We supply robots to the companies that build grinding and fettling cells for foundries. Their customers still have people lifting ring castings from a pallet and holding them against a belt. The work is heavy and dusty, and it is hard to staff. We need a six-axis industrial robot arm that does this, delivered with a gripper for the rings. Cell builders will also fit their own heavier tools.

The arm works in grinding dust, sparks and coolant mist at 5 to 45 °C, two shifts a day. It is bolted to a plinth and lifted there whole by crane. An existing control cabinet supplies 400 V three-phase drives, 24 V and 6 bar air. If someone is trapped, every axis must be free to move with the drives off.

The maker is a foundry and machine shop. It can hob gear teeth but not grind them.

| Item | Target or limit |
|---|---|
| Volume | 1,500 a year |
| Payload at the flange, gripper included | 60 kg, centred up to 150 mm ahead of the flange and 100 mm off its axis |
| Reach, upright axis to wrist centre | 2.05 m |
| Speed | axes 1 to 3: 150 °/s; axes 4 to 6: 220 °/s |
| Range | axis 1: ±160°; axes 4 and 6: ±350° |
| Repeatability | 0.1 mm |
| Mass with gripper | 550 kg at most |
| Foot and connectors | within a plinth of 800 × 600 mm |
| Tool interface | ISO 9409-1-80-6-M8 |
| Rings | 85 to 95 mm outside, up to 2 kg, not dropped at rest if the air fails |
| Factory cost without cabinet | US$18,000 at most |

**Design reasoning**

**What the load does at full stretch**

The payload weighs 589 N. Its centre can lie 285 mm beyond the wrist centre if the flange is 135 mm out, and 100 mm to the side, so 302 mm away in all. I split the reach into a 175 mm shoulder offset, a 900 mm lower arm and a forearm of 960 mm that lies 175 mm above the elbow. Stretched out, that is 175 + 900 + √(960² + 175²) = 2,051 mm.

The payload then pulls on axis 2 with 589 × 2.18 = 1,280 N m. I estimate 98 kg for the lower arm, 47 for the elbow, 25 for the forearm and 10 for the tilting head, drives included. They add about 1,460 N m, so axis 2 holds 2,740 N m at rest. The same sum gives about 1,080 N m for axis 3. Each kilogram at the wrist costs axis 2 another 18 N m, so the outer links should be light.

**One arm on one side, without a balancer**

A spring or gas balancer would relieve motor 2, but it adds a heavy unit to buy and takes the room behind the shoulder. A parallel rod would put motor 3 low down, but it limits how far the elbow folds. A cycloidal reducer of 171:1 with a 24 N m motor gives 24 × 171 × 0.8 = 3,280 N m. The reducer itself is rated at 3,136, and I use 3,100. That covers the 2,740, so I leave out both balancer and rod.

The lower arm is a single hollow beam beside the shoulder, with a hub at each end. The elbow brings the forearm back over the robot's middle plane. The harness climbs inside the beam, largely sheltered from sparks, and two open windows of 90 × 62 mm in the inner face give access to its clamps.

**Six drives**

| Axis | Motor, N m | Total ratio | Rated / peak, N m | Speed, °/s | Motor speed, rpm |
|---|---|---|---|---|---|
| 1 | 24 | 124 | 1,960 / 4,900 | 175 | 3,610 |
| 2 | 24 | 171 | 3,100 / 7,800 | 175 | 4,990 |
| 3 | 12 | 161 | 1,225 / 3,060 | 175 | 4,700 |
| 4 | 3.2 | 112 | 280 / 800 | 250 | 4,660 |
| 5 | 3.2 | 81 | 205 / 600 | 250 | 3,380 |
| 6 | 1.9 | 89 | 122 / 244 | 360 | 5,340 |

Axis 5 carries 589 × 0.302 = 178 N m plus a few for its own head, against 205. Axis 6 carries 59 N m against 122. Motors 1 to 5 run to 5,000 rpm and motor 6 to 6,000. Axes 1 and 2 share one motor, and axes 4 and 5 share one apart from its sockets. That keeps the purchase list short.

The cost aim rules out a second encoder at each output. Each motor has a resolver on its shaft, and a board in the base counts turns on a battery while the power is off.

**Wires through axes that turn more than once**

Axes 1 and 4 need their middles free for cables, so they get hollow reducers with the motor beside the axis and a spur pair between. Each pair is ours to make. Teeth that we cannot grind have to be finish-hobbed in tempered 42CrMo4, with the tooth load kept low. Backlash is 0.1 mm a mesh. On axis 1 the wheel's pitch radius is 128.75 mm and 34.86:1 follows, so it shows as 0.1 / 128.75 / 34.86 × 2,050 = 0.05 mm at full reach.

Under axis 1 the harness lies in a greased coil of 1.2 m that winds and unwinds. In the forearm, loose fine wires simply twist: 400° over 620 mm is 645° a metre.

For the wrist I weigh two layouts. Motors 5 and 6 could sit behind the elbow and drive through nested shafts and bevel gears, but those gears want ground teeth and would have to be bought. Motors in the wrist weigh 3.5 and 2.1 kg and cost axis 3 about 46 N m, 4 % of its rating. They go in the wrist. Motor 5 lies across it and drives its reducer by a toothed belt. Motor 6 sits in line with its reducer in the tilting head.

Only wires now pass through the forearm, so it can be a slim tube. At the root of its shank it is 104 mm across with walls of about 8 mm. The payload bends it there with 589 × 0.86 = 507 N m, or 9 MPa on a section modulus of 55 cm³. The alloy yields at 165 MPa. Reducer 4 carries the whole forearm: about 750 N m of tilting at rest, so I choose one on tapered rollers that is rated at 1,850.

**Castings**

Welded boxes would need long welding and stress relief 1,500 times a year. Die casting would need a large tool for each link. The maker has a sand foundry, so the links are sand castings with cored rooms, pads drafted by 1.5° and stock on the faces that are milled. This serves the cost aim best.

Base, frame and lower arm are ductile iron, which is stiff and takes the reducers' M12 and M16 screws. Arm house, tube and wrist housing are A356, quenched and aged, because their mass hangs far out. The rooms of the frame and arm house also hold the gear oil. The tilting head is iron again, since its threads are short. The elbow's rear cover carries no load and is moulded in PC-ABS.

Pilots centre the links on the reducers. At axes 1 to 4 a dowel lies in a slot that points at the axis, so pilot and dowel do not fight, and the screws carry the torque by friction.

The foot is three pads and a connector box, 676 × 530 mm, with six M16 anchors. If axis 2 reacts with its peak of 7,800 N m, the two anchors of one foot pull over 368 mm, at about 11 kN each.

**Stopping and freeing the arm**

Every motor has a spring-applied brake. Six sunk buttons on the base release the brakes one at a time from a separate 24 V pin. A power cut must not keep anyone trapped, so a 24 V supply with a 3 Ah battery comes with the arm and is wired into the cabinet's lead to this pin. A brake draws 0.8 A, so the battery can hold one open for well over an hour. Polyurethane dampers catch axes 2 and 3 just beyond their ranges. A fixed lug would stop axis 1 short of ±180°, so its damper pushes a flap that swings 24° each way before it meets a lug.

**Gripper**

A bought three-jaw gripper with a grip-keeping spring sits on a spool-shaped adapter. Its fingers take rims of 80 to 104 mm. Two 6 mm hoses run outside the arm and slide through a guide at the elbow.

**Assembly and service**

The frame goes onto the base with reducer 1, then come reducer 2, the lower arm, the elbow and the tube. The harness arrives on its connector plate and is pulled through the open arm, after which split clamps and slit seals close round it. Motor 1 goes on later, because its place gives room for this. The wrist is built aside and bolted on. The remaining covers and the gripper come last, and a 4 mm blade in the notches of each joint sets its zero. Battery and board come out with the connector plate.

**Check against the brief**

- Payload: the drives hold it at rest on every axis; axis 2 uses 2,740 of 3,100 N m and axis 5 about 184 of 205. Only reducer 4's bearings are checked for tilting here; the other five have to be worked out too, and the full load tested.
- Reach: met, 2,051 mm against 2,050.
- Speed: the ratios allow 175 °/s and at least 250 °/s. Lifting the stretched load at 150 °/s takes 2,740 × 2.62 / 0.8 = 9.0 kW from a 4.5 kW motor, and axis 3 takes 3.5 kW from 2.5 kW, for short moves at most. Torque at speed and heating at 45 °C have to be worked out, then tested; larger motors may be needed.
- Range: the joints give ±180° and ±400° (asked: ±160° and ±350°). The base coil and the air hoses bend tighter than usual at the far ends; their life is to be tested.
- Repeatability: to be tested. Axis 1's gears alone may take 0.05 mm when the load reverses.
- Mass: met. The parts add up to about 473 kg of 550 with the gripper; the first robot goes on the scales.
- Plinth: 800 × 600 mm holds the foot, 676 × 530 mm, and the sockets, about 710 mm long in all. The plugs, not drawn yet, have to fit the 90 mm left.
- Tool interface: met, six M8 on 80 mm round a 50 mm recess.
- Rings: size met, 80 to 104 mm for 85 to 95. At a friction of 0.15 the usual factor of 2 asks for 2 × 20 / 0.15 = 267 N, so the spring keeps at least 270 N without air. One of 180 N would hold only 27 N against 20 N of weight. The grip without air is to be tested, and so is the opening, since the spring takes some of its force.
- Freeing a trapped person: missed so far. The buttons release every brake, in a power cut too. Axes 2, 3 and 5 can then sink under their load, and 4 and 6 swing with an off-centre tool; how to hold the tool has to be worked out. The force to push an axis by hand is to be tested. Axes 2 and 3 need a hand drive that holds and raises the arm while their brakes are released. At the motor it takes 2,740 / 171 / 0.8 = 20 N m on axis 2 and 1,080 / 161 / 0.8 = 8.4 N m on axis 3, which a crank can give. How it reaches the shafts inside the closed motors, and how it locks, has to be worked out.
- Dust, mist and temperature: sealed sockets, shaft seals, O-rings and gaskets; to be tested.
- Sparks: missed so far. The polyurethane air hoses outside the arm have only a plain braid, and none beyond the wrist. They need a fireproof sleeve as far as the gripper.
- Two shifts a day: not shown; the life of reducers, gears and belt has to be worked out.
- Crane: 473 kg shears the frame's 36 mm eye at about 4 MPa. The pose that hangs level is still to be found.
- Cabinet: 400 V, 24 V and 6 bar suffice. I have to ask whether its drives give 48 A and read the board's RS-422 line.
- Volume: sand casting and bought drives suit 1,500 a year; the shop's hours for this are not worked out.
- Cost: not costed; quotes must show the US$18,000 before release. Sand castings, shared motors, single resolvers and hobbed teeth serve it.

One trade-off I accept: the teeth are not hardened. Three stay open. Current peaks of about 41 and 48 A pass 40 A contacts, and 20 A pass 16 A contacts, for under a second; the connector's maker must confirm this, or larger contacts are needed. One resolver cable in the base bends on a tight radius and must be led wider. The dampers catch an overrun only at jogging speed; from full speed the brakes must stop the arm. That last one must be solved before release, since a brake can fail: dampers, studs, flap and lugs of axes 1 to 3 have to be worked out and tested for full load and speed, which may cost some range and mass.

**Open points**

Three needs are missed so far. The model that follows does not have these yet, and all hold up its release:

- end stops of axes 1 to 3 for full load and speed
- a hand drive for axes 2 and 3, and a way to hold the tool while axes 4 to 6 are released
- a fireproof sleeve on the air hoses

design.py (build123d, millimetres) builds the pieces and their assembly, and ends with product, the parts list, where each made piece names the folder of its shop programs. Its other words: bodies: what moves as one, the first standing still; joins: how the copies of a body hold; joints: a tree, each at 0 in the pose drawn; stops: copies that meet at the end of a range; couples: gears, screws, belts and cables; followers: pushed along until they touch; order: each copy with the way it comes from, and how far; show: about six seconds of the product at work; stands: false if it is held, hung or bolted down; mounted: what a wall, door or bench holds; pushed: stays until it is moved on; carries: the load of its use; yearly: how many are made in a year; spec: the ratings, loads, sizes and flows of such a product; drives: what moves each axis; tools: tool points with their payload; harnesses: wires and cables with their ends, holds and runs, cut to length. Part 1 of 4:

FILE: design.py
"""Six-axis industrial robot for 60 kg at 2.05 m, with a three-jaw gripper for ring castings.

Each link has its own frame: x forward or along the link, y to the robot's left, origin on the axis that turns it; only the tool's has z along its axis and x to the left.
"""
import functools
import math
from bisect import bisect
from collections import namedtuple
from itertools import accumulate

from build123d import *

Bolts = namedtuple("Bolts", "m length grip at standard fine", defaults=["ISO4762", 0])  # grip: what lies between head and thread; fine: the pitch, if not coarse
Seat = namedtuple("Seat", "on d depth")  # a machined bore with a lead-in
Land = namedtuple("Land", "on w h r")  # a machined face: width, height and corner radius
Dowel = namedtuple("Dowel", "d length at")
Gear = namedtuple("Gear", "module teeth width")
Motor = namedtuple("Motor", "name grams side length flange pilot shaft shaft_length key bolts end_screw")
Reducer = namedtuple("Reducer", "name ratio grams output pilot flange length case collar bore case_bolts output_bolts dowel through")
Centre = namedtuple("Centre", "d spigot top bolts")  # the centre gear of a hollow reducer
Sleeve = namedtuple("Sleeve", "d bore length flange bolts")
Cap = namedtuple("Cap", "d opening bolts")
WAYS = {"+X": (1, 0, 0), "-X": (-1, 0, 0), "+Y": (0, 1, 0), "-Y": (0, -1, 0), "+Z": (0, 0, 1), "-Z": (0, 0, -1)}


def facing(way, x=0, y=0, z=0):
    """The plane through a point that looks that way."""
    return Plane((x, y, z), WAYS["+Y" if "X" in way else "+X"], WAYS[way])


def polar(radius, angle):
    return radius * math.cos(math.radians(angle)), radius * math.sin(math.radians(angle))


def circle_of(count, d, first=None):
    """Places on a bolt circle; they straddle the x axis unless the first angle is given."""
    return tuple(polar(d / 2, (180 / count if first is None else first) + 360 * k / count) for k in range(count))


def both_sides(*places):
    return tuple((x, side * y) for side in (1, -1) for x, y in places[::side])


def beside(plane, place):
    return Plane(plane.from_local_coords(place), plane.x_dir, plane.z_dir)


def under(face, bolts):
    """The plane of the heads of screws that come up through a face."""
    return Plane(face.origin - face.z_dir * bolts.grip, face.x_dir, -face.z_dir)


def round_land(on, d):
    return Land(on, d, d, d / 2)


# ---- Axes
SHOULDER_X, SHOULDER_Z, ARM_LENGTH, ELBOW_Z, FOREARM, FLANGE_X = 175, 495, 900, 175, 960, 135
POSE = {1: 0, 2: 26, 3: 4, 4: 0, 5: 70, 6: 0}
RANGE = {1: (-180, 180), 2: (-90, 150), 3: (-180, 75), 4: (-400, 400), 5: (-125, 120), 6: (-400, 400)}
SPEED = {1: 175, 2: 175, 3: 175, 4: 250, 5: 250, 6: 360}  # degrees a second

# ---- Shop standards. Screws are class 12.9 (button heads 10.9), with a locking coat to DIN 267-27.
PITCH = {3: 0.5, 4: 0.7, 5: 0.8, 6: 1, 8: 1.25, 10: 1.5, 12: 1.75, 16: 2}
CLEARANCE = {3: 3.4, 4: 4.5, 5: 5.5, 6: 6.6, 8: 9, 10: 11, 12: 13.5, 16: 17.5}  # ISO 273, medium
HEAD = {3: 5.5, 4: 7, 5: 8.5, 6: 10, 8: 13, 10: 16, 12: 18, 16: 24}  # ISO 4762
KEY = {3: 2.5, 4: 3, 5: 4, 6: 5, 8: 6, 10: 8, 12: 10, 16: 14}
COUNTERBORE = {3: 6, 4: 8, 5: 10, 6: 11, 8: 15, 12: 22, 16: 28}
BUTTON = {5: (9.5, 2.75), 6: (10.5, 3.3)}  # ISO 7380
DRAFT, LEAD_IN, PLAY, STOCK, CUT_AWAY = 1.5, 0.6, 0.04, 3, 16
MIDDLE = ((0, 0),)
FOAM, FOAM_GAP, SHIM, FOAM_HOLE = 1.5, 1, (4.1, 8), 8  # the wrist's closed-cell gaskets; DIN 988 rings in their holes stop the squeeze at a third
MARK, MARK_DEPTH = (12, 4, 1.5), 2  # a notch on each side of each joint; a 4 mm blade lies in both at the axis's zero

# ---- Servo motors, each with shaft seal, brake and resolver; keys to DIN 6885 (width, height over the shaft)
MOTOR_142 = Motor("AC servo motor 142 mm, 400 V 4.5 kW, 24 Nm at 20 A, to 5000 rpm, 24 V brake 40 Nm, resolver", 19000, 142, 235, 15, 130, 28, 54, (8, 3), Bolts(10, 30, 15, circle_of(4, 165)), 8)
MOTOR_130 = Motor("AC servo motor 130 mm, 400 V 2.5 kW, 12 Nm at 10 A, to 5000 rpm, 24 V brake 18 Nm, resolver", 12000, 130, 195, 12, 110, 24, 50, (8, 3), Bolts(8, 25, 12, circle_of(4, 145)), 8)
MOTOR_80 = Motor("AC servo motor 80 mm, 400 V 1 kW, 3.2 Nm at 2.7 A, to 5000 rpm, 24 V brake 4.5 Nm, resolver", 3500, 80, 135, 8, 70, 14, 35, (5, 2), Bolts(5, 16, 8, circle_of(4, 90)), 5)
MOTOR_60 = Motor("AC servo motor 60 mm, 400 V 600 W, 1.9 Nm at 1.9 A, to 6000 rpm, 24 V brake 2 Nm, resolver", 2100, 60, 145, 7, 50, 14, 30, (5, 2), Bolts(4, 12, 7, circle_of(4, 70)), 5)
MOTOR_80_SEALED = MOTOR_80._replace(name=f"{MOTOR_80.name}, IP67 sockets")
MOTORS = {1: MOTOR_142, 2: MOTOR_142, 3: MOTOR_130, 4: MOTOR_80_SEALED, 5: MOTOR_80, 6: MOTOR_60}
MOTOR_BOLTS = {n: motor.bolts for n, motor in MOTORS.items()} | {5: MOTOR_80.bolts._replace(length=14)}
SPIGOT, SHAFT_SHOULDER, SHAFT_THREAD, WASHER, CORD, ROUND_END = 3, 5, 20, 3, 2, {MOTOR_130: 30}
SOCKETS = {MOTOR_142: [("M40 6", (16, -101, 180), (0, 0, -1)), ("M12 8", (-30, -89, 180), (0, 0, -1))],  # power, then resolver: plug, mouth, way out
           MOTOR_130: [("M23 6", (-20, -79, 110), (0, -1, 0)), ("M12 8", (20, -79, 110), (0, -1, 0))],
           MOTOR_80_SEALED: [("M17 6", (12, 24, 149), (0, 0, 1)), ("M12 8", (12, -12, 149), (0, 0, 1))],
           MOTOR_80: [("Mini-Fit 2x3", (12, 26, 136), (0, 0, 1)), ("Micro-Fit 2x5", (12, -4, 140), (0, 0, 1))],
           MOTOR_60: [("lead", (30, 7, 36), (1, 0, 0))]}
ROUND_SOCKETS, FLAT_SOCKETS = {"M40 6": 40, "M23 6": 23, "M17 6": 17, "M12 8": 12}, {"Mini-Fit 2x3": (14.2, 10, 9), "Micro-Fit 2x5": (16.3, 7.3, 6)}
INPUT_BOLTS = {2: Bolts(8, 25, 10, MIDDLE), 3: Bolts(8, 25, 10, MIDDLE), 6: Bolts(5, 16, 6, MIDDLE)}
PINION_BOLTS = {1: Bolts(8, 16, WASHER + 1, MIDDLE), 4: Bolts(5, 16, WASHER + 1, MIDDLE)}

# ---- Cycloidal reducers; heights count from the output face toward the motor
REDUCERS = {
    1: Reducer("hollow cycloidal reducer 200C, 34.86:1, 1960 Nm", 34.86, 55000, 260, 300, 347, 102, (12, 90), (30, 60), 76,
               Bolts(12, 50, 30, circle_of(16, 324)), Bolts(16, 50, 25, circle_of(12, 200)), Dowel(10, 24, ((100, 0),)), False),
    2: Reducer("cycloidal reducer 320E, 171:1, 3136 Nm", 171, 44000, 245, 280, 325, 125, (10, 105), (22, 52), 51,
               Bolts(12, 50, 30, circle_of(16, 304)), Bolts(16, 45, 22, circle_of(12, 166)), Dowel(10, 24, ((105, 0),)), False),
    3: Reducer("cycloidal reducer 125N, 161:1, 1225 Nm", 161, 13900, 160, 186, 221, 80, (8, 74), (18, 40), 45,
               Bolts(10, 40, 22, circle_of(16, 204)), Bolts(12, 40, 22, circle_of(12, 120)), Dowel(8, 16, ((68, 0),)), False),
    4: Reducer("hollow cycloidal reducer 186 mm on tapered roller bearings, 59:1, 440 Nm, tilting moment 1850 Nm", 59, 12000, 130, 156, 186, 70, (6, 64), (14, 28), 42,
               Bolts(6, 30, 14, circle_of(16, 172)), Bolts(8, 80, 62, circle_of(12, 106)), Dowel(6, 12, ((53, 0),)), True),
    5: Reducer("flat cycloidal reducer 133 mm, greased for life and sealed on both sides, 81:1, 245 Nm", 81, 3400, 86, 108, 133, 48, (6, 46), (32, 40), 25,
               Bolts(5, 20, 8, circle_of(12, 121)), Bolts(6, 50, 42, circle_of(12, 66)), Dowel(5, 10, ((33, 0),)), True),
    6: Reducer("cycloidal reducer 110 mm, 89:1, 122 Nm", 89, 3000, 80, 90, 110, 60, (4, 56), (9, 21), 29,
               Bolts(5, 20, 12, circle_of(8, 100)), Bolts(6, 16, 7, circle_of(6, 64, 0)[1:]), Dowel(5, 10, ((30, 0),)), False)}
CENTRES = {1: Centre(116, 86, 106, Bolts(6, 20, 10, circle_of(6, 101))), 4: Centre(72, 48, 88, Bolts(5, 30, 20, circle_of(6, 61)))}
CENTRE_LENGTH, CENTRE_COLLAR = 36, 4
DOWEL_FLOAT = 0.5  # each way, in a slot that points at the axis: the pilot centres the link, and the dowel only clocks it
WHEELS = {1: Gear(2.5, 103, 20), 4: Gear(2, 55, 16)}
PINIONS = {1: Gear(2.5, 29, 23), 4: Gear(2, 29, 19)}
BACKLASH = 0.05  # off each gear: 0.05 mm at full reach. The teeth are finish-hobbed in tempered steel (560 MPa on the flanks at peak), not hardened and ground
WHEEL_HUB, WHEEL_RECESS, PINION_HUB = {1: 0, 4: 10}, {1: 226, 4: 86}, {1: 46, 4: 28}
GEAR_CENTRES = {n: WHEELS[n].module * (WHEELS[n].teeth + PINIONS[n].teeth) / 2 for n in WHEELS}
SLEEVES = {1: Sleeve(70, 64, 146, 98, Bolts(5, 12, 4, circle_of(3, 88))), 4: Sleeve(38, 32, 134, 64, Bolts(4, 10, 4, circle_of(3, 53)))}
FACE_RINGS = {2: (70,), 3: (70,), 4: (86, 120), 6: (40,)}  # bores of the O-rings on the output faces
GROOVE, SLEEVE_GROOVE_Z = (3, 1.5), 4.5  # width and depth: the cord is squeezed by a quarter
OIL_PLUG, OIL_WAY, TAPER_PLUG = Bolts(12, 10, 0, MIDDLE), (8, 90), Bolts(8, 8, 0, MIDDLE, "DIN906", 1)

# ---- Cable clamps, each a foot and a cap: length, width, height and height of the split; each bore is a little under its bundle
BIG_CLAMP, SMALL_CLAMP, LEAD_CLAMP = (30, 50, 39, 22), (16, 32, 20, 10), (10, 22, 12, 6)
CLAMP_KINDS = {"Trunk clamp": (BIG_CLAMP, 21.5), "Arm clamp": (BIG_CLAMP, 12.5), "Deck clamp": (SMALL_CLAMP, 10.5), "Cable clamp": (SMALL_CLAMP, 7),
               "Hose clamp": (SMALL_CLAMP, 12), "Hose guide": (SMALL_CLAMP, 15), "Lead clamp": (LEAD_CLAMP, 5)}
BIG_CLAMP_AT, BIG_CLAMP_THREAD = both_sides((0, 18)), 6  # screws come through wall and foot into the cap's brass inserts
SMALL_CLAMP_BOLTS, LEAD_CLAMP_BOLTS = Bolts(4, 20, 14, both_sides((0, 11))), Bolts(3, 14, 8.5, both_sides((0, 7)))
SHEET_CLAMP_BOLTS = SMALL_CLAMP_BOLTS._replace(length=18)

# ---- Base
BASE_DRUM = [(0, -4), (216, -4), (191, 206), (0, 206)]
BASE_WELL = [(0, 206), (181, 206), (178, 156), (174, 152), (146, 152), (142, 158), (0, 158)]
BASE_ROOM = [(0, -4), (128, -4), (128, 20), (158, 20), (168, 11), (194, 11), (203, 20), (190, 128), (181, 136), (140, 136), (124, 122), (56, 122), (56, 158), (0, 158)]
BASE_BOX, BASE_BOX_HEIGHT = [(-402, -152, 14), (-60, -152, 14), (-60, 152, 14), (-402, 152, 14)], 180
FOOT, FOOT_HEIGHT, FOOT_ANGLES = [(120, -112, 10), (280, -62, 36), (280, 62, 36), (120, 112, 10)], 42, (0, 120, 240)
FOOT_RIB = [(186, 30), (258, 30), (186, 170)]
GUIDE_HOLES, FIXTURE_HOLE = tuple(polar(264, a) for a in FOOT_ANGLES), 9  # hold the casting on the mill, and take the floor's guide pins
BASE_FIXTURE_HOLES = circle_of(4, 144)  # hold the casting on the mill
ANCHORS = tuple(polar(248, a + side * 8) for a in FOOT_ANGLES for side in (-1, 1))  # six M16 anchors
ANCHOR_HOLE, ANCHOR_SPOT, ANCHOR_FACE = 18.5, 36, facing("+Z", z=36)
BASE_SOLE = Land(facing("-Z", x=-62), 696, 540, 20)
BASE_TOP = round_land(facing("+Z", z=155), 294)
OUTPUT_1 = facing("+Z", z=150)
BASE_SEAT = Seat(BASE_TOP.on, REDUCERS[1].output, 5)
BASE_UNDERSIDE = facing("-Z", z=OUTPUT_1.origin.Z - REDUCERS[1].output_bolts.grip)
BOTTOM_SEAT, BOTTOM_PLATE = Seat(facing("-Z"), 302, 8), 298
BOTTOM_BOLTS = Bolts(6, 12, 4, circle_of(6, 278), "ISO7380")  # the coil of the trunk glides on this plate
BASE_REAR, REAR_OPENING = Land(facing("-X", x=-396, z=86), 320, 196, 10), (232, 108, 10)
BASE_CLAMP, BASE_CLAMP_BOLTS = Plane((-180, 0, 22), (0, -1, 0), (0, 0, 1)), Bolts(6, 50, 14, BIG_CLAMP_AT)
BASE_DRAIN, DRAIN_RIB = facing("+Y", 0, 197, 135), (28, 28, 10)  # the oil of axis 1 leaves under the reducer, through a rib of the deck
DRAIN_PORT, DRAIN_RING = (0, 112), 14
BUTTON_FACE, BUTTON_WELL, BUTTON_WALL, SWITCH_DEPTH = facing("+Y", -300, 143, 112), 30, 6, 20  # the brake release buttons lie sunk, so that no knock presses them
BUTTON_THREADS = Bolts(16, 12, 0, tuple((36 * x, 18 * y) for y in (-1, 1) for x in (1, 0, -1)), fine=1.5)
# The frame's damper swings a flap against one of two lugs, and so stops axis 1 three degrees beyond each end of its range
FLAP_SEAT, FLAP, FLAP_SWING, FLAP_BOSS = facing("+Z", -358, 0, 182), (140, 30, 20), 24, 44  # length between centres, width, thickness
FLAP_SCREW, FLAP_PIN, FLAP_HOLE = Bolts(12, 38, 20.25, MIDDLE), 16, 16.5
FLAP_LUG = [(70, 0, 6), (116, 0, 6), (116, 34, 6), (70, 34, 6)]  # along the swung flap, and out from its flank
BASE_MARK = Land(Plane((0, 189.5, 204), (0, 0, 1), (0, 1, 0)), *MARK)

# ---- Connector plate and what it carries
PLATE, PLATE_SHEET, GASKET_SHEET = (272, 148, 10), 4, 2
SPACER, GASKET_GAP, GASKET_HOLE = (6.4, 12), 1.6, 12  # ISO 7089 washers in the gasket's holes stop its squeeze at a fifth
PLATE_BOLTS = Bolts(6, 16, PLATE_SHEET + GASKET_GAP, both_sides((-126, 64), (-42, 64), (42, 64), (126, 64)))
POWER_AT, POWER_CUTOUT, POWER_BOLTS = (-88, 0), (35, 86, 3), Bolts(4, 8, 4, both_sides((-16, 51.5), (16, 51.5)))  # heavy-duty size 16B
SIGNAL_AT, AIR_AT, PANEL_THREAD = (-46, -34), ((-46, 4), (-46, 32)), 16
POWER_PINS = [(4.5 * (k % 6 - 2.5), 10 * (k // 6 - 3)) for k in range(42)]  # the modules' contacts as one even grid
EARTH_AT, EARTH_STUD, EARTH_NUT, EARTH_RING = (-17, -40), 6, 5.2, 0.8  # each ring terminal lies between two nuts
BATTERY_AT, BATTERY, BATTERY_BOLTS = (-15, 12), (18, 54, 34), Bolts(3, 6, 3, both_sides((0, 32)))
BOARD_AT, BOARD, BOARD_THICKNESS, BOARD_HOLE, STANDOFF = (57, 0), (110, 96, 2), 1.6, 3.2, (4.2, 10)
BOARD_BOLTS = Bolts(3, 6, BOARD_THICKNESS, both_sides((-50, 43), (50, 43)))

# ---- Frame
FRAME_DRUM = [(0, 200), (190, 200), (190, 262), (187, 274), (179, 283), (166, 288), (60, 301), (0, 301)]
FRAME_ROOM = [(0, 200), (146, 200), (146, 222), (153, 226), (153, 244), (139, 256), (139, 274), (133, 280), (39, 280), (39, 296), (46, 304), (0, 304)]
SHOULDER = facing("+Y", SHOULDER_X, 0, SHOULDER_Z)
SHOULDER_RING = [(0, -92), (172, -92), (175, 0), (172, 4), (142, 7), (138, 17), (134, 19), (102, 21), (99, 33), (0, 33)]
SHOULDER_ROOM = [(0, -92), (136, -92), (136, -76), (143, -72), (143, -50), (158, -40), (158, -16), (150, -8), (104, -6), (96, -2), (61, -2), (61, 33), (0, 33)]
PEDESTAL = [(52, 240, 8), (176, 240, 8), (304, 390, 8), (52, 390, 8)]
BUTTRESS, BUTTRESS_Y = [(60, 262, 8), (140, 262, 8), (152, 290, 8), (60, 290, 8)], 84
EYE_RIB, EYE = [(-38, 634, 28), (-38, 400, 10), (110, 400, 10), (110, 654, 10)], Seat(facing("+Y", -2, 8, 604), 36, 40)
REAR_STOP = [(-44, 393, 5), (-32, 364, 5), (34, 376, 5), (12, 417, 5)]
STOP_WEB = [(-40, 420, 5), (-34, 380, 5), (60, 362, 5), (60, 450, 5)]
FRONT_STOP = [(120, 252, 6), (193, 252, 6), (193, 299, 6), (120, 299, 6)]
BRACKET_EAR = [(-204, 284, 8), (-126, 284, 8), (-126, 317, 5), (-204, 317, 5)]
STOP_LUG, STOP_PIN = [(176, 200, 4), (264, 200, 4), (264, 244, 10), (176, 270, 4)], facing("-Z", 234, 0, 210)  # carries the damper of axis 1
FRAME_SOLE = Land(facing("-Z", z=210), 546, 396, 120)
FRAME_FIXTURE_HOLES = tuple(polar(164, a) for a in (-90, -45, 45, 90))  # hold the casting on the mill, outside the gear room
FRAME_SEAT = Seat(facing("-Z", z=210), REDUCERS[1].pilot, 16)
SEAL_SEAT_1 = Seat(facing("-Z", z=280), 85, 10)  # for a 70 x 85 x 8 shaft seal
MOTOR_SEAT_1 = Seat(facing("+Z", -GEAR_CENTRES[1], 0, 310), MOTOR_142.pilot, 8)
MOTOR_LAND_1 = Land(facing("+Z", -GEAR_CENTRES[1], -16, 310), 206, 244, 60)
DECK_CLAMP = Land(Plane((28, 78, 295), (0, 1, 0), (0, 0, 1)), 26, 42, 10)  # for the cables of motor 2
OUTPUT_2 = SHOULDER.offset(-140)
SHOULDER_SEAT = Seat(facing("-Y", SHOULDER_X, -88, SHOULDER_Z), REDUCERS[2].pilot, 16)
SHOULDER_LAND = round_land(SHOULDER_SEAT.on, 350)
MOTOR_SEAT_2 = Seat(SHOULDER.offset(30), MOTOR_142.pilot, 33)
MOTOR_LAND_2 = round_land(MOTOR_SEAT_2.on, 206)
OIL_FACES = {1: facing("+Z", -62, 92, 293), 2: facing("+Y", SHOULDER_X, 18, SHOULDER_Z + 118), 3: facing("+X", 182, -59, 0), 4: facing("+Z", 212, 0, 321)}
FRAME_DRAIN, FRAME_DRAIN_LENGTH = facing("+Y", SHOULDER_X, 31, SHOULDER_Z - 153), 52  # at the lowest point of the gear room of axis 2
FRAME_PLUGS = [(OIL_FACES[1], 14), (OIL_FACES[2], 27)]  # with the wall under each
MARK_R = {2: 171, 3: 122}  # from the axis
FRAME_MARKS = [Land(Plane((0, 188, 214), (0, 0, 1), (0, 1, 0)), *MARK),
               Land(Plane(SHOULDER_SEAT.on.from_local_coords((0, MARK_R[2], -MARK_DEPTH)), (0, 0, 1), (0, -1, 0)), *MARK)]

# ---- Trunk carrier: it hangs from the frame through the sleeve, so that the trunk turns with the frame as far as its coil in the base
CARRIER_LAND, CARRIER_SHEET = Land(facing("+Y", 0, 10, 390), 90, 60, 10), 6
CARRIER_OUTLINE = [(-22, -14, 6), (22, -14, 6), (22, 268, 10), (44, 268, 8), (62, 284, 5), (38, 330, 5), (-22, 300, 30)]  # forward and down
CARRIER_BOLTS, CARRIER_CLAMP = Bolts(8, 20, CARRIER_SHEET, ((-11, 0), (11, 0))), Plane((34, 298, 0), polar(1, 30), (0, 0, -1))
TRUNK_TIES = {"lower tie": 165, "upper tie": 285}
TRUNK_SEAL, TRUNK_SEAL_FACE = (100, 10), facing("+Z", z=FRAME_DRUM[-1][1])  # self-adhesive foam keeps grinding dust out of the base
TRUNK_SEAL_HOLE, TRUNK_SEAL_Y, TRUNK_SEAL_SLIT = (30, 22), -3, 1

# ---- Harness bracket on the frame
BRACKET_FACE = facing("+Z", z=MOTOR_SEAT_1.on.origin.Z)
BRACKET_SHEET = 6
BRACKET_OUTLINE = [(-274, -82, 6), (-274, -126, 6), (-150, -126, 30), (-28, -190, 30), (-28, -274, 6), (28, -274, 6), (28, -100, 6), (-70, -100, 10), (-88, -82, 10)]
BRACKET_BOLTS = Bolts(8, 20, BRACKET_SHEET, ((-188, -112), (-142, -112)))
FRAME_CLAMPS = [Plane((0, y, BRACKET_SHEET), (0, -1, 0), (0, 0, 1)) for y in (-120, -256)]  # the lower arm dips between them at its rear stop
FRAME_CLAMP_BOLTS = Bolts(6, 40, BRACKET_SHEET, BIG_CLAMP_AT)
RISER_CLAMP = facing("+Z", -262, -104, BRACKET_SHEET)

# ---- Lower arm. Rows of a sculpted body: x, z from, z to, y from, y to, fullness of the -y and the +y half, skew
ARM_MID, ARM_WALL = -172, 9
ARM_ROWS = [(20, -134, 134, -256, -138, 3.4, 7, 0), (190, -135, 135, -260, -138, 3.6, 7, 0), (370, -129, 129, -257, -138, 3.6, 7, 0),
            (570, -113, 113, -255, -138, 3.6, 7, 0), (750, -103, 103, -254, -138, 3.6, 7, 0), (885, -101, 101, -254, -138, 3.4, 7, 0)]
HUB_X, HUB_R, HUB_INNER, HUB_OUTER = {2: 0, 3: ARM_LENGTH}, {2: 140, 3: 112}, -135, -266
OUTPUT_3 = facing("+Y", y=-140)
HUB_SEATS = {n: Seat(facing("+Y", HUB_X[n], HUB_INNER), REDUCERS[n].output, HUB_INNER - face.origin.Y) for n, face in ((2, OUTPUT_2), (3, OUTPUT_3))}
HUB_FLOORS = {n: facing("-Y", HUB_X[n], HUB_INNER - HUB_SEATS[n].depth - REDUCERS[n].output_bolts.grip) for n in HUB_X}
HUB_STOCK, LEVEL_RECESS = 2, (20, 3)  # the plug in the middle of each hub vents the reducer while it is filled
CAPS = {2: Cap(236, 200, Bolts(5, 10, 2, circle_of(6, 220), "ISO7380")), 3: Cap(196, 160, Bolts(5, 10, 2, circle_of(6, 180), "ISO7380"))}
CAP_HEIGHT, CAP_CROWN, CAP_HOLE = 24, 76, 44
HUB_LANDS = {n: round_land(HUB_SEATS[n].on, 2 * HUB_R[n] + 4) for n in HUB_X}
CAP_LANDS = {n: round_land(facing("-Y", HUB_X[n], HUB_OUTER), CAPS[n].d + 16) for n in HUB_X}
WINDOWS_X, WINDOW = (440, 640), (90, 62, 26)
DAMPER, DAMPER_BOSS, DAMPER_FACE = (48, 26), 52, facing("+Y", y=HUB_INNER)
DAMPER_STUDS = Bolts(16, 22, 0, both_sides((210, 61), (747, 61)))  # the dampers meet their lugs 3 to 6 degrees beyond the ranges of axes 2 and 3
DAMPER_PADS = [Land(beside(DAMPER_FACE, (x, 0)), *size) for (x, _), size in zip(DAMPER_STUDS.at, ((130, 186, 28), (66, 178, 26)))]
DAMPER_LANDS = [pad._replace(w=pad.w + 12, h=pad.h + 6) for pad in DAMPER_PADS]
EDGE_PAD, EDGE_PAD_SIDES = [(280, -139, 6), (366, -139, 6), (378, -124, 0), (268, -128, 0)], (26, -20)
ARM_CLAMPS = [facing("+Y", x, -238) for x in WINDOWS_X]
ARM_CLAMP_BOLTS = Bolts(6, 55, 21, BIG_CLAMP_AT)
ARM_EARTH, ARM_EARTH_BOLT = beside(ARM_CLAMPS[1], (-30, 16)), ARM_CLAMP_BOLTS._replace(length=35, at=MIDDLE, standard="ISO4017")  # the arm's earth stud, threaded to its head
ARM_MARKS = [Land(facing("+Y", x, HUB_INNER - MARK_DEPTH), *MARK) for x in (MARK_R[2], ARM_LENGTH - MARK_R[3])]

# ---- Arm house and its cover
SEAM_X, COVER_WALL, COVER_NOTCH, COVER_SLEEVE = 92, 3.5, 130, 11  # the sleeve's knurl stands 0.15 higher
SEAM, SLEEVE_FLANGE = facing("-X", SEAM_X), (16, 1)  # the sleeves' flanges trap the cover
HOUSE_ROWS = [(SEAM_X, -146, 321, -104, 172, 5, 3.8, 0.12), (108, -134, 321, -104, 170, 5, 3.8, 0.12), (126, -92, 321, -104, 160, 4.5, 3.6, 0.12),
              (142, -24, 321, -103, 142, 4, 3.3, 0.08), (160, 38, 321, -103, 124, 3.5, 3, 0.03), (188, 65, 320, -104, 113, 3, 2.9, 0),
              (240, 69, 318, -104, 107, 2.8, 2.8, 0), (272, 71, 308, -104, 104, 2.6, 2.6, 0), (299, 74, 284, -100, 100, 2.3, 2.3, 0)]
DRY_ROWS = [(SEAM_X - 6, -134, 311, -94, 160, 5, 3.8, 0.12), (100, -124, 311, -94, 159, 5, 3.8, 0.12), (117, -84, 311, -94, 150, 4.5, 3.6, 0.12),
            (133, -18, 311, -94, 134, 4, 3.3, 0.08), (152, 46, 311, -94, 116, 3.5, 3.1, 0.03), (168, 70, 311, -94, 107, 3.3, 3, 0)]
GEAR_ROWS = [(179, 78, 300, -93, 100, 2.8, 2.8, 0), (210, 80, 300, -94, 98, 2.8, 2.8, 0), (242, 84, 298, -92, 92, 2.6, 2.6, 0)]
COVER_ROWS = [(-168, 62, 138, -52, 72, 3, 3, 0), (-162, 28, 178, -76, 108, 3.5, 3.2, 0), (-148, -14, 222, -90, 134, 4, 3.4, 0.02),
              (-128, -62, 264, -96, 152, 4.5, 3.6, 0.06), (-102, -106, 298, -98, 161, 5, 3.8, 0.1), (-66, -134, 313, -99, 166, 5, 3.8, 0.12),
              (0, -143, 318, -101, 169, 5, 3.8, 0.12), HOUSE_ROWS[0]]
ELBOW_DRUM = [(-128, -128, 127), (126, -128, 70), (126, 128, 12), (-128, 128, 127)]
ELBOW_POCKET = [(-118, -118, 117), (84, -118, 16), (84, 118, 16), (-118, 118, 117)]
ELBOW_WEB, ELBOW_WEB_SIDES = [(100, -60, 0), (180, -60, 0), (180, 150, 0), (100, 124, 0)], (10, -6)  # ties the drum to the nose, on both sides of the parting
ELBOW_HAUNCH = [(-100, 110, 0), (-62, 110, 0), (-62, 126, 0), (-80, 136, 24), (-100, 200, 0)]  # (y, z): the far wall thickens toward the drum
HOUSE_FIXTURE_HOLES = both_sides((72, 106))  # hold the casting on the mill, outside the gear room
ELBOW_POT = [(0, -70), (110, -70), (110, -42), (98, -29), (0, -29)]
ELBOW_ROOM = [(0, -106), (89, -106), (89, -82), (94, -72), (97, -68), (97, -54), (92, -43), (51, -43), (51, -20), (0, -20)]
ELBOW_STOP = [(97, 128, 6), (142, 52, 6), (186, 66, 6), (186, 112, 6), (97, 168, 6)]
FRONT_PAD = [(100, -40, 8), (189, -40, 8), (189, 30, 8), (100, 30, 8)]
TOP_PAD = [(190, 302, 4), (234, 302, 4), (234, 324, 4), (190, 324, 4)]
NOSE_LUG = [(262, 280, 3), (296, 280, 3), (296, 311, 3), (262, 311, 3)]
ELBOW_SEAT = Seat(facing("-Y", y=-100), REDUCERS[3].pilot, 29)
ELBOW_LAND = round_land(ELBOW_SEAT.on, 258)
MOTOR_SEAT_3 = Seat(facing("+Y", y=-32), MOTOR_130.pilot, 14)
MOTOR_LAND_3 = Land(MOTOR_SEAT_3.on, 138, 138, 10)
OUTPUT_4 = facing("-X", x=296)
NOSE_LAND = Land(facing("+X", 290, 0, 190), 220, 252, 60)
NOSE_MOUTH = Seat(facing("+X", 290, 0, ELBOW_Z), 189, 22)
NOSE_SEAT = Seat(NOSE_MOUTH.on.offset(-NOSE_MOUTH.depth), REDUCERS[4].pilot, 28)
SEAL_SEAT_4 = Seat(facing("+X", 179, 0, ELBOW_Z), 50, 7)  # for a 38 x 50 x 7 shaft seal
SLEEVE_WAY_4 = 43
MOTOR_SEAT_4 = Seat(facing("-X", 163, 0, ELBOW_Z + GEAR_CENTRES[4]), MOTOR_80.pilot, 18)
MOTOR_LAND_4 = Land(MOTOR_SEAT_4.on, 88, 88, 10)
GLAND_FACE, GLAND_BOSS, GLAND = facing("-Y", 132, -108, 212), 54, Bolts(36, 10, 0, MIDDLE, fine=1.5)
GLAND_BORE, GLAND_HEIGHT, GLAND_INSERT = 30, 26, (12.5, 32.6, 16)  # the M12 and M17 plugs pass before the slit insert goes in
HOUSE_DRAIN = facing("-Z", 200, 0, 69)  # under the gear room of axis 4; that of axis 3 drains at its filler when the forearm hangs
OIL_BOSS = (44, 26, 10)  # carries the oil way of axis 3 across the dry room
HOUSE_MARKS = [Land(Plane(ELBOW_SEAT.on.from_local_coords((0, -MARK_R[3], -MARK_DEPTH)), (0, 0, 1), (0, -1, 0)), *MARK),
               Land(Plane(NOSE_MOUTH.on.from_local_coords((0, 115, -MARK_DEPTH)), (0, 0, 1), (1, 0, 0)), 48, *MARK[1:])]
FRONT_LAND, TOP_LAND = Land(facing("+X", 182, -30, -5), 116, 80, 10), Land(facing("+Z", 212, -20, 321), 52, 100, 10)
TOP_CLAMP = facing("+Z", 212, -42, 321)
EQUIPMENT_FACE, EQUIPMENT_THREAD = facing("+Y", 106, 134, 246), Bolts(8, 12, 0, MIDDLE)
NOSE_FACE, NOSE_THREADS = facing("+Y", 230, 96, 141), Bolts(6, 6, 0, both_sides((0, 12)))
COVER_BOLTS = Bolts(6, 16, COVER_WALL + SLEEVE_FLANGE[1], ((80, 120), (28, 124), (60, -306), (-56, -307)))
CHANNEL, CHANNEL_LENGTH = 18, 230  # the screws lie in channels
VENTS, VENT = ((56, 42), (56, 20), (40, -92), (40, -110)), (46, 7)
CREASE, CREASE_R = [(84, 185, 106), (30, 177, 90), (-40, 175, 70), (-100, 170, 53), (-158, 146, 38)], 13
COVER_HUMP, HUMP_HEIGHT = Land(facing("-X", -150, 10, 114), 112, 92, 26), 31
TIE_FACE, TIE_SHEET, TIE_BOLTS = facing("-X", SEAM_X, 0, ELBOW_Z), 4, Bolts(6, 16, 4, ((44, 0), (68, 0)))
TIE_BRACKET, TIE_CLAMP = (70, 48, 36), Plane((SMALL_CLAMP[3], 0, 36), (0, 0, 1), (-1, 0, 0))  # reach, height, width

# ---- Tube: (radius, x)
TUBE_CONE, TUBE_SHANK = [(78, 286), (78, 304), (59, 388), (57, 398)], [(52, 402), (48.5, 545), (46, 664)]
TUBE_BELL = [(46, 664), (51, 686), (65, 704), (68, 726)]  # full enough to carry the wrist's washers all round
TUBE_ROOM = [(0, 286), (40, 286), (40, 326), (54, 342), (44, 392), (40, 545), (38, 630), (27, 648), (27, 682), (41, 704), (41, 726), (0, 726)]
WRIST_SEAM = -240
WRIST_BACK = facing("-X", WRIST_SEAM)
TUBE_SEAT = Seat(facing("-X", 292), REDUCERS[4].output, 4)
TUBE_MOUTH = Seat(facing("+X", FOREARM + WRIST_SEAM), 94, 5.5)  # an O-ring lies on its floor
BUSH_SEAT, BUSH = Seat(facing("+X", 690), 60, 32), (7, 61, 16)
WRIST_WASHER = (8.4, 16, 1.6)  # ISO 7089
WRIST_BOLTS, WRIST_BOLT_PLACES = Bolts(8, 30, 13 + WRIST_WASHER[2], MIDDLE), [polar(57, a) for a in (50, 90, 130)]  # three above, three below; 20 kN each
WRIST_SPLAY = 8  # the screws lean away from the tube, so that a straight driver passes it
WRIST_DOWEL, SCREW_POCKET, SCREW_POCKET_FLOOR = Dowel(6, 12, ((57, 0),)), (44, 28, 5.5), 8.5
TUBE_LANDS = [round_land(TUBE_SEAT.on, 162), round_land(TUBE_MOUTH.on, 142)]
TUBE_MARK = Land(facing("+Z", 296, 0, TUBE_CONE[0][0] - MARK_DEPTH), *MARK)

# ---- Wrist. Levels of housing and covers: y, or for a cover the height over its seat, and how far the outline is drawn in there
WRIST_R, WRIST_REAR, WRIST_CORNER, FORK_GAP, FORK_DEPTH = 76, -232, 50, 108, 120
FORK_RELIEF = [(FORK_GAP / 2, 50), (62, 64), (62, 100)]  # (y, z) of the cheeks' inner edges, which let the tilt housing's nose pass
WRIST_NEAR, WRIST_FAR = [(0, -2.5), (25, -1), (45, 3), (60, 8), (73, 14.5)], [(0, -2.5), (-83, 0)]
NEAR_FACE, FAR_FACE = facing("+Y", y=70), facing("-Y", y=-80)
NEAR_DOME, FAR_DOME, DOME_WALL, DOME_BOSS = [(-2, 12), (10, 19), (20, 28), (28, 41)], [(-2, 0), (10, 0.8), (22, 3.5), (32, 10.5), (38.5, 21), (42, 34)], 4, 15
GASKET_BAND = 6
NEAR_BOLTS = Bolts(4, 16, 9, both_sides((32, 39), (-118, 50), (-198, 38)))
FAR_BOLTS = Bolts(4, 30, 22, both_sides((-56, 63), (-120, 63), (-206, 53)))
WRIST_NECK, WRIST_BORE, WRIST_SPIGOT, WRIST_PLAY = 134, 82, 4, 0.1
DOME_LAND = Land(facing("-Z", (WRIST_REAR + WRIST_R) / 2), 316, 160, 40)
WRIST_LANDS = [DOME_LAND._replace(on=face.shift_origin(face.origin + DOME_LAND.on.origin)) for face in (NEAR_FACE, FAR_FACE)]
OUTPUT_5 = facing("-Y", y=-48)
BEARING, BEARING_Y, JOURNAL = (50, 72, 12), 56, 50.01  # 6910, tight on a k6 journal; its outer ring floats in the cheek's G7 bore
CHEEK_SEAT, BEARING_SEAT = Seat(FAR_FACE, REDUCERS[5].pilot, 28), Seat(NEAR_FACE, BEARING[1] + 0.03, 18)
WRIST_LUG, WRIST_LUG_Y = [(54, -9, 4), (84, -9, 4), (84, 9, 4), (54, 9, 4)], 61.5
WRIST_MARK = Land(facing("+Y", 86, WRIST_LUG_Y - 0.5), *MARK)
WRIST_CLAMP = beside(NEAR_FACE, (-60, 34))  # holds the fixed end of the coil of motor 6's leads
BELT_PITCH, BELT_TEETH, BELT_WIDTH, PULLEY_TEETH, PULLEY_WIDTH, PULLEY_Y = 5, 105, 9, 36, 14, -99  # 525-5MGT
BELT_CENTRES = BELT_PITCH * (BELT_TEETH - PULLEY_TEETH) / 2
PULLEY_D = round(BELT_PITCH * PULLEY_TEETH / math.pi - 1.14, 1)
SET_SCREW = facing("+X", MOTOR_80.shaft / 2 + MOTOR_80.key[1] + 8, 0, PULLEY_WIDTH / 2)
MOTOR_PLATE_FACE = facing("-Y", -BELT_CENTRES, FAR_FACE.origin.Y)
MOTOR_PLATE, MOTOR_PLATE_EARS, MOTOR_PLATE_SHEET = (84, 84, 8), (40, 126, 6), 6
SLOT_WASHER = (5.3, 10, 1)  # ISO 7089
MOTOR_PLATE_BOLTS = Bolts(5, 16, MOTOR_PLATE_SHEET + SLOT_WASHER[2], both_sides((-11, 56), (11, 56)))

# ---- Tilt housing, tool flange and gripper
TILT_BLOCK = [(-54, -50, 4), (58, -50, 12), (58, 50, 12), (-54, 50, 4)]
TILT_NOSE = [(0, 50), (48, 50), (51.5, 58), (51.5, 80), (60, 85), (60, 119), (0, 119)]
TILT_REAR, TILT_FRONT = Land(facing("-X", -48), 120, 108, 10), round_land(facing("+X", 113), 144)
TILT_SIDES = [Land(facing(way, 10, y), 136, 108, 10) for way, y in (("+Y", 52), ("-Y", -52))]
TRUNNION_SEAT, OUTPUT_SEAT_5 = Seat(facing("+Y", y=52), 54, 3), Seat(facing("-Y", y=-52), REDUCERS[5].output, 4)
TILT_MOUTH, TILT_SEAT = Seat(TILT_FRONT.on, 112, 13), Seat(facing("+X", 100), REDUCERS[6].pilot, 41)
MOTOR_SEAT_6 = Seat(facing("-X", 47), MOTOR_60.pilot, 14)
TILT_POCKET, MOTOR_LAND_6 = (80, 80, 14), Land(MOTOR_SEAT_6.on, 70, 70, 12)
TRUNNION_FLOOR, TRUNNION_TOP = TRUNNION_SEAT.on.offset(-TRUNNION_SEAT.depth), facing("+Z", z=20)  # the trunnion turns with the tilt housing
TRUNNION_BOLTS, TRUNNION_CLAMP = Bolts(6, 20, 12, circle_of(3, 36, 90)), beside(TRUNNION_TOP, (-9, 7))
LEAD_WAY, LEAD_MOUTH, LEAD_AT = 12, 18, (11, 7)
TILT_PLUGS = [facing(way, 64, 0, z) for way, z in (("+Z", 53.5), ("-Z", -53.5))]  # filler and drain of reducer 6
TILT_MARK = Land(facing("+Y", 99, 58.5), 40, *MARK[1:])  # for axes 5 and 6
MOTOR_CAP, MOTOR_CAP_CUP, MOTOR_CAP_WALL = (96, 96, 6), (80, 57), 3
MOTOR_CAP_BOLTS = Bolts(4, 12, MOTOR_CAP_WALL + FOAM_GAP, both_sides((-41, 41), (41, 41)))
OUTPUT_6 = facing("-X", 121)
TOOL_BACK = facing("-Z", z=OUTPUT_6.origin.X - FLANGE_X)
TOOL_HEADS = under(TOOL_BACK, REDUCERS[6].output_bolts)
TOOL_RIM, TOOL_RECESS, TOOL_THICKNESS = 100, (50, 6), 16  # ISO 9409-1-80-6-M8
TOOL_BOLTS, TOOL_DOWEL = Bolts(8, 25, 12, circle_of(6, 80)), Dowel(8, 16, ((40, 0),))  # ISO 9409-1-80-6-M8
TOOL_MARK = Land(facing("-Z", TOOL_RIM / 2 - MARK_DEPTH + MARK[0] / 2, 0, -10), *MARK)
ADAPTER_LENGTH, ADAPTER_NECK, ADAPTER_BORE, ADAPTER_PILOT = 82, 58, 40, 60
GRIPPER, GRIPPER_BOLTS = (118, 88), Bolts(8, 80, 69, circle_of(3, 100, 60))
GRIPPER_PORTS = [facing("-Z", x, -68, 6) for x in (-8, 8)]  # they face the flange, so that the hoses wind either way
JAW, JAW_X, JAW_FACE, JAW_STROKE, JAW_ANGLES = (36, 18, 16), 34, 92, 6, (0, 120, 240)  # stroke to each side
FINGER_BOLTS = Bolts(6, 20, 12, ((-11, 0), (1, 0)))
FINGER = [(-18, 0, 0), (28, 0, 0), (28, 50, 60), (21, 92, 20), (21, 116, 3), (12, 116, 3), (12, 12, 5.5), (-18, 12, 0)]  # grips rims of 80 to 104 and bores of 100 to 123
TRUNK_COIL = [(-135, -110, 36), (-28, -140, 34), (72, -80, 32), (66, 55, 32), (-58, 70, 36), (-116, -46, 54), (-50, -150, 58), (55, -158, 58), (122, -88, 54), (95, -25, 62)]
LEAD_COIL = [(-12, 77, 32), (5, 79, 44), (26, 80, 32), (36, 80, 5), (22, 79, -20), (-15, 77, -33)]
AIR_SLACK = [(-350, -104, 360), (-390, -100, 540), (-360, -90, 850), (-210, -60, 1150)]
AIR_ARC = [(-520, -30, -240), (-380, -30, 40), (-255, -30, 215), (-126, -30, 327), (-40, -34, 359), (102, -40, 359)]  # where the air line is led behind the elbow, before it sags

# ---- The links' frames, as the robot stands
LINK = {0: Rot(0, 0, 180)}
LINK[1] = LINK[0] * Rot(0, 0, POSE[1])
LINK[2] = LINK[1] * Pos(SHOULDER_X, 0, SHOULDER_Z) * Rot(0, POSE[2] - 90, 0)
LINK[3] = LINK[2] * Pos(ARM_LENGTH, 0, 0) * Rot(0, POSE[3] + 90, 0)
LINK[4] = LINK[3] * Pos(0, 0, ELBOW_Z) * Rot(POSE[4], 0, 0)
WRIST = LINK[4] * Pos(FOREARM, 0, 0)
LINK[5] = WRIST * Rot(0, POSE[5], 0)
LINK[6] = LINK[5] * facing("+X", FLANGE_X).location * Rot(0, 0, POSE[6])

# ---- Grey plate on the wrist, which carries the air line; it lies on the cover's crown
GUIDE_FACE, GUIDE_SHEET, GUIDE = facing("+Y", -92, NEAR_FACE.origin.Y + FOAM_GAP + NEAR_DOME[-1][0]), 4, (88, 82, 76, 38)  # width, below, above, flange
GUIDE_TAB, GUIDE_CORNER = (28, 26, 5), 4
GUIDE_BOLTS = Bolts(5, 12, GUIDE_SHEET, ((-26, 0), (26, 0)), "ISO7380")
CROWN_BOLTS = GUIDE_BOLTS._replace(at=[(GUIDE_FACE.origin.X + x, y) for x, y in GUIDE_BOLTS.at])
GUIDE_CLAMP = facing("-Y", 0, -GUIDE[2], -19)


# ======== Features

def turned(profile, on=Plane.XY, mode=Mode.ADD):
    """Revolves corners (radius, height) about the normal of a plane."""
    with BuildSketch(Plane(on.origin, on.x_dir, -on.y_dir)) as half:
        Polygon(*profile, align=None)
    revolve(half.sketch, Axis(on.origin, on.z_dir), mode=mode)


def ring(bore, d, low, high, on=Plane.XY, mode=Mode.ADD):
    turned([(bore / 2, low), (d / 2, low), (d / 2, high), (bore / 2, high)], on, mode)


def block(size, low, high, on=Plane.XY, at=MIDDLE, mode=Mode.ADD):
    """Extrudes a rectangle (width, height, corner radius) between two heights over a plane."""
    with BuildSketch(on.offset(low)) as outline:
        with Locations(*at):
            RectangleRounded(*size) if size[2] else Rectangle(*size[:2])
    extrude(outline.sketch, high - low, dir=on.z_dir, mode=mode)


def rounded_outline(corners, on):
    """A polygon of corners (x, y, radius)."""
    with BuildSketch(on) as outline:
        Polygon(*[c[:2] for c in corners], align=None)
        for x, y, radius in corners:
            if radius:
                fillet(outline.vertices().sort_by_distance((x, y, 0))[0], radius)
    return outline.sketch


def corners_of(size, x=0):
    """Corners (x, y, radius) of a rectangle (width, height, radius)."""
    width, height, radius = size
    return [(x + sx * width / 2, sy * height / 2, radius) for sx, sy in ((1, 1), (-1, 1), (-1, -1), (1, -1))]


def drafted(corners, *heights, on=Plane.XZ, edge=0):
    """A cast pad that tapers from its outline at the parting to each height, with rounded edges there."""
    with BuildPart() as pad:
        for height in heights:
            way = on.z_dir * math.copysign(1, height)
            face = rounded_outline(corners, on).face()
            extrude(face if face.normal_at().dot(way) > 0 else -face, abs(height), taper=DRAFT)
            if edge and abs(height) > edge:
                fillet(pad.faces().sort_by(Axis(on.origin, way))[-1].edges(), edge)
    return pad.part


def face_off(land):
    if land.r == land.w / 2:
        ring(0, land.w, 0, CUT_AWAY, land.on, Mode.SUBTRACT)
    else:
        block(land[1:], 0, CUT_AWAY, land.on, mode=Mode.SUBTRACT)


def bore(seat):
    r = seat.d / 2
    turned([(0, 1), (r + LEAD_IN, 1), (r + LEAD_IN, 0), (r, -LEAD_IN), (r, -seat.depth), (0, -seat.depth)], seat.on, Mode.SUBTRACT)


def sink(profile, on, places):
    """Cuts the same turned hollow at each place."""
    with BuildPart() as hollow:
        turned(profile)
    add([hollow.part.moved(on.location * Pos(x, y)) for x, y in places], mode=Mode.SUBTRACT)


def holes(on, places, d, depth, above=0):
    sink([(0, above), (d / 2, above), (d / 2, -depth), (0, -depth)], on, places)

def clear(on, bolts, sunk=0):
    """Clearance holes under the plane of the heads, counterbored where metal stands above it."""
    r, big = CLEARANCE[bolts.m] / 2, COUNTERBORE.get(bolts.m, 0) / 2
    sink(([(0, sunk), (big, sunk), (big, 0)] if sunk else [(0, 0)]) + [(r, 0), (r, -bolts.grip), (0, -bolts.grip)], on, bolts.at)


def pitch_of(bolts):
    return bolts.fine or PITCH[bolts.m]


def thread_depths(bolts):
    """How deep a blind hole is tapped and drilled."""
    thread = math.ceil(bolts.length - bolts.grip + 1.5 * pitch_of(bolts))
    return thread, thread + math.ceil(2 * pitch_of(bolts))


def tap(on, bolts, through=0):
    if through:
        return holes(on, bolts.at, bolts.m, through)
    (thread, drilled), r, core = thread_depths(bolts), bolts.m / 2, round(bolts.m - pitch_of(bolts), 1) / 2
    sink([(0, 0), (r, 0), (r, -thread), (core, -thread), (core, -drilled), (0, -drilled - core * math.tan(math.radians(20)))], on, bolts.at)


def plug_seat(face, above):
    holes(face, MIDDLE, COUNTERBORE[OIL_PLUG.m], 0, above)


def dowel_depth(dowel):
    return dowel.length / 2 + 0.5


def ream(on, dowel):
    holes(on, dowel.at, dowel.d, dowel_depth(dowel))


def dowel_slot(on, dowel):
    """The floor of the slot for a dowel on the x axis of a pilot."""
    width = dowel.d + PLAY
    return Land(beside(on, dowel.at[0]).offset(-dowel_depth(dowel)), width + 2 * DOWEL_FLOAT, width, width / 2)


def cut_slot(on, dowel):
    """A dowel's slot with its lead-in."""
    floor, length, width, _ = dowel_slot(on, dowel)
    with BuildSketch(floor) as outline:
        SlotOverall(length, width)
    extrude(outline.sketch, dowel_depth(dowel), dir=on.z_dir, mode=Mode.SUBTRACT)
    with BuildSketch(floor.offset(dowel_depth(dowel) - LEAD_IN)) as mouth:
        SlotOverall(length, width)
    extrude(mouth.sketch, LEAD_IN, taper=-45, mode=Mode.SUBTRACT)


def face_grooves(on, sizes):
    """For O-rings of these bores, which keep the oil in at a reducer's output face."""
    width, depth = GROOVE
    for size in sizes:
        ring(size + CORD - width, size + CORD + width, -depth, 0, on, Mode.SUBTRACT)


def keyway_top(motor):
    return motor.shaft / 2 + motor.key[1] + 0.3


def keyway(motor, low, high):
    """DIN 6885 keyway in a hub, toward +x."""
    top = keyway_top(motor)
    block((top, motor.key[0], 0), low, high, at=[(top / 2, 0)], mode=Mode.SUBTRACT)


def toothed(gear, low, mode):
    """Extrudes a 20 degree involute spur gear with a tooth on +x; its tips stand a little over the blank."""
    pitch, angle = gear.module * gear.teeth / 2, math.radians(20)
    base, root, tip = pitch * math.cos(angle), pitch - 1.25 * gear.module, pitch + 1.1 * gear.module
    start = max(base, root)

    def half(r):
        roll = math.acos(min(base / r, 1))
        return math.degrees((math.pi * gear.module / 2 - BACKLASH) / (2 * pitch) + math.tan(angle) - angle - math.tan(roll) + roll)

    edges = []
    for k in range(gear.teeth):
        a, step = 360 * k / gear.teeth, 360 / gear.teeth
        for side in (-1, 1):
            edges.append(Edge.make_three_point_arc(*(polar(r, a + side * half(r)) for r in (start, (2 * start + tip) / 3, tip))))
            if start > root:
                edges.append(Edge.make_line(*(polar(r, a + side * half(r)) for r in (root, start))))
        edges.append(Edge.make_three_point_arc(*(polar(tip, a + side * half(tip)) for side in (-1, 0, 1))))
        edges.append(Edge.make_three_point_arc(*(polar(root, a + b) for b in (half(root), step / 2, step - half(root)))))
    extrude(Face(Wire(edges)).moved(Pos(0, 0, low)), gear.width, dir=(0, 0, 1), mode=mode)


def contour(x, z0, z1, y0, y1, full0, full1, skew, mid):
    """The outline of a sculpted body at x. Both halves lean in from the parting at y = mid; skew makes the +y half fuller below."""
    z, half, edges, spans = (z0 + z1) / 2, (z1 - z0) / 2, [], 18
    for high, power, tilt in ((y1 - mid, full1, skew), (y0 - mid, full0, 0)):
        lean, fine = math.tan(math.radians(2 * DRAFT)) * abs(high), []
        for k in range(401):
            c, s = polar(1, 180 * k / 400)
            size = (abs(c) ** power + abs(s) ** power) ** (-1 / power)
            fine.append(Vector(x, mid + high * s * size * (1 - tilt * c * size), z + (half - lean * s * size) * c * size))
        step = (fine[400 // spans] - fine[0]).length
        points = [fine[round(400 * k / spans)] for k in range(spans + 1)]
        ways = [Vector(0, way * high, -lean).normalized() * step for way in (1, -1)]
        edges.append(Edge.make_spline(points, ways, parameters=list(range(spans + 1)), scale=False))
    return Wire(edges)


def even(rows, count):
    """Rows at even steps, on curves that pass through the given ones and never overshoot them."""
    steps = [math.hypot(b[0] - a[0], max(abs(v - u) for u, v in zip(a[1:5], b[1:5]))) for a, b in zip(rows, rows[1:])]
    rates = [[(v - u) / h for u, v in zip(a, b)] for a, b, h in zip(rows, rows[1:], steps)]
    slopes = [rates[0], *([2 * p * q / (p + q) if p * q > 0 else 0 for p, q in zip(a, b)] for a, b in zip(rates, rates[1:])), rates[-1]]
    run, out = [0, *accumulate(steps)], []
    for i in range(count):
        s = run[-1] * i / (count - 1)
        k = min(bisect(run, s), len(steps)) - 1
        t, h = (s - run[k]) / steps[k], steps[k]
        out.append([(1 + 2 * t) * (1 - t) ** 2 * a + t * (1 - t) ** 2 * h * p + t * t * (3 - 2 * t) * b + t * t * (t - 1) * h * q
                    for a, b, p, q in zip(rows[k], rows[k + 1], slopes[k], slopes[k + 1])])
    return out


def sculpted(rows, wall=0, mid=0, count=16):
    """A smooth solid through the rows, or with a wall the room inside it, which is shut at the first row and open at the last."""
    rows = even(rows, count)
    if wall:
        rooms = []
        for k, row in enumerate(rows):
            a, b = rows[max(k - 1, 0)], rows[min(k + 1, count - 1)]
            slopes = [(b[i] - a[i]) / (b[0] - a[0]) for i in range(1, 5)]
            shift = wall if k == 0 else wall * math.sin(math.atan(sum(map(abs, slopes)) / 4)) + 0.5
            rooms.append([row[0] + shift, *(row[i + 1] + s * shift + (-1) ** i * wall * math.hypot(1, s) for i, s in enumerate(slopes)), *row[5:]])
        rows = rooms
    return Solid.make_loft([contour(*row, mid) for row in rows])


def wrist_outline(inset, on=Plane.XY):
    r, corner, rear = WRIST_R - inset, WRIST_CORNER - inset, WRIST_REAR + inset
    with BuildSketch(on) as outline:
        with BuildLine():
            ThreePointArc((0, -r), (r, 0), (0, r))
            FilletPolyline((0, r), (rear, r), (rear, -r), (0, -r), radius=corner)
        make_face()
    return outline.sketch


def wrist_loft(levels, on, wall=0):
    """The wrist's side outline, lofted through levels (height, inset) over a plane."""
    return Solid.make_loft([wrist_outline(inset + wall, on.offset(height)).face().outer_wire() for height, inset in levels])


def angle_bracket(corner, foot, leg, sheet, width, on):
    """A sheet bent square at one thickness of radius: the outside corner, and the signed lengths of foot (along x) and leg (along y)."""
    (x, y), dx, dy = corner, math.copysign(sheet, foot), math.copysign(sheet, leg)
    side = [(x, y, 2 * sheet), (x + foot, y, 0), (x + foot, y + dy, 0), (x + dx, y + dy, sheet), (x + dx, y + leg, 0), (x, y + leg, 0)]
    extrude(rounded_outline(side, on), width / 2, both=True)


# ======== Castings: the outer body, the cored room, then the machining

def flap_lug(side):
    """The outline of the lug that the flap meets on that side."""
    swung = FLAP_SEAT.location * Rot(0, 0, side * FLAP_SWING)
    return [(*tuple((swung * Pos(along, side * (FLAP[1] / 2 + out))).position)[:2], r) for along, out, r in FLAP_LUG[::side]]


@functools.cache
def base_body():
    sole = Plane.XY.offset(BASE_DRUM[0][1])
    with BuildPart() as body:
        turned(BASE_DRUM)
        fillet(body.edges().filter_by(GeomType.CIRCLE).group_by(Axis.Z)[-1], 3)
        add(drafted(BASE_BOX, BASE_BOX_HEIGHT, on=sole, edge=12))
        fillet(body.edges(Select.NEW), 12)
        with PolarLocations(0, len(FOOT_ANGLES)):
            add(drafted(FOOT, FOOT_HEIGHT, on=sole, edge=6))
        fillet(body.edges(Select.NEW), 6)
        with BuildPart(mode=Mode.PRIVATE) as rib:
            add(drafted([(180, -10, 0), (290, -10, 0), (290, 10, 0), (180, 10, 0)], 170, on=sole))
            extrude(rounded_outline([(*p, 0) for p in FOOT_RIB], Plane.XZ), 20, both=True, mode=Mode.INTERSECT)
            fillet(rib.edges().group_by(SortBy.LENGTH)[-1], 4)
        with PolarLocations(0, len(FOOT_ANGLES)):
            add(rib.part)
        turned(BASE_WELL, mode=Mode.SUBTRACT)
        turned([(0, -8), (FLAP_BOSS / 2 + 2, -8), (FLAP_BOSS / 2, STOCK), (0, STOCK)], FLAP_SEAT)
        for side in (-1, 1):
            add(drafted(flap_lug(side), FLAP[2] + 8, on=Plane.XY.offset(FLAP_SEAT.origin.Z - 7), edge=3))
    return body.part


@functools.cache
def base_room():
    with BuildPart() as room:
        turned(BASE_ROOM)
        block((274, 152, 12), -186, -14, BASE_REAR.on, at=[(0, -2)])
        block((240, 112, 12), -270, -180, BASE_REAR.on, at=[(0, 9)])
        block(REAR_OPENING, -20, 12, BASE_REAR.on)
        block((40, 58, 6), -20, 0, BASE_CLAMP, mode=Mode.SUBTRACT)
        block(DRAIN_RIB, -OIL_WAY[1] - 8, 10, BASE_DRAIN, at=[(0, -2)], mode=Mode.SUBTRACT)
    return room.part


def make_base():
    """Three feet, the seat of reducer 1, and the connector box at the rear with the brake release and the stop of axis 1"""
    with BuildPart() as base:
        add(base_body())
        add(base_room(), mode=Mode.SUBTRACT)
        for land in (BASE_SOLE, BASE_TOP, BASE_REAR, BASE_MARK, round_land(FLAP_SEAT, FLAP_BOSS + 6)):
            face_off(land)
        bore(BASE_SEAT)
        bore(BOTTOM_SEAT)
        clear(BASE_UNDERSIDE, REDUCERS[1].output_bolts, sunk=5)
        cut_slot(OUTPUT_1, REDUCERS[1].dowel)
        holes(OUTPUT_1, BASE_FIXTURE_HOLES, FIXTURE_HOLE, 32)
        holes(ANCHOR_FACE, ANCHORS, ANCHOR_HOLE, FOOT_HEIGHT)
        holes(ANCHOR_FACE, GUIDE_HOLES, FIXTURE_HOLE, FOOT_HEIGHT, above=5)
        holes(ANCHOR_FACE, ANCHORS, ANCHOR_SPOT, 0, above=5)
        tap(BOTTOM_SEAT.on.offset(-BOTTOM_SEAT.depth), BOTTOM_BOLTS, through=14)
        tap(BASE_REAR.on, PLATE_BOLTS, through=15)
        clear(under(BASE_CLAMP, BASE_CLAMP_BOLTS), BASE_CLAMP_BOLTS, sunk=9)
        holes(OUTPUT_1, [DRAIN_PORT], OIL_WAY[0], OUTPUT_1.origin.Z - BASE_DRAIN.origin.Z + 1)
        face_grooves(beside(OUTPUT_1, DRAIN_PORT), [DRAIN_RING])
        plug_seat(BASE_DRAIN, 6)
        holes(BASE_DRAIN, MIDDLE, *OIL_WAY)
        tap(BASE_DRAIN, OIL_PLUG)
        holes(BUTTON_FACE, BUTTON_THREADS.at, BUTTON_WELL, 0, above=10)
        tap(BUTTON_FACE, BUTTON_THREADS, through=BUTTON_WALL)
        tap(FLAP_SEAT, FLAP_SCREW, through=18)
    return base.part


@functools.cache
def frame_body():
    with BuildPart() as body:
        turned(FRAME_DRUM)
        with BuildPart() as shoulder:
            turned(SHOULDER_RING, SHOULDER)
            fillet(shoulder.edges().filter_by(GeomType.CIRCLE).filter_by_position(Axis.Y, 2, 25), 4)
        ring(0, 200, -110, 7, MOTOR_SEAT_1.on)
        add(drafted(PEDESTAL, 82, edge=4))
        loft([rounded_outline(PEDESTAL, Plane.XZ), rounded_outline(BUTTRESS, Plane.XZ.offset(-BUTTRESS_Y))])
        add(drafted(EYE_RIB, 30, -8, edge=4))
        add(drafted(STOP_WEB, 85, -5))
        add(drafted(REAR_STOP, 128, -12))
        add(drafted(FRONT_STOP, 128, -20))
        add(drafted(BRACKET_EAR, 128))
        add(drafted(STOP_LUG, 28, -28))
    return body.part


@functools.cache
def frame_room():
    with BuildPart() as room:
        turned(FRAME_ROOM)
        turned([(0, -70), (18, -70), (18, -66), (55, -66), (61, -60), (61, 10), (0, 10)], MOTOR_SEAT_1.on)
        turned(SHOULDER_ROOM, SHOULDER)
    return room.part
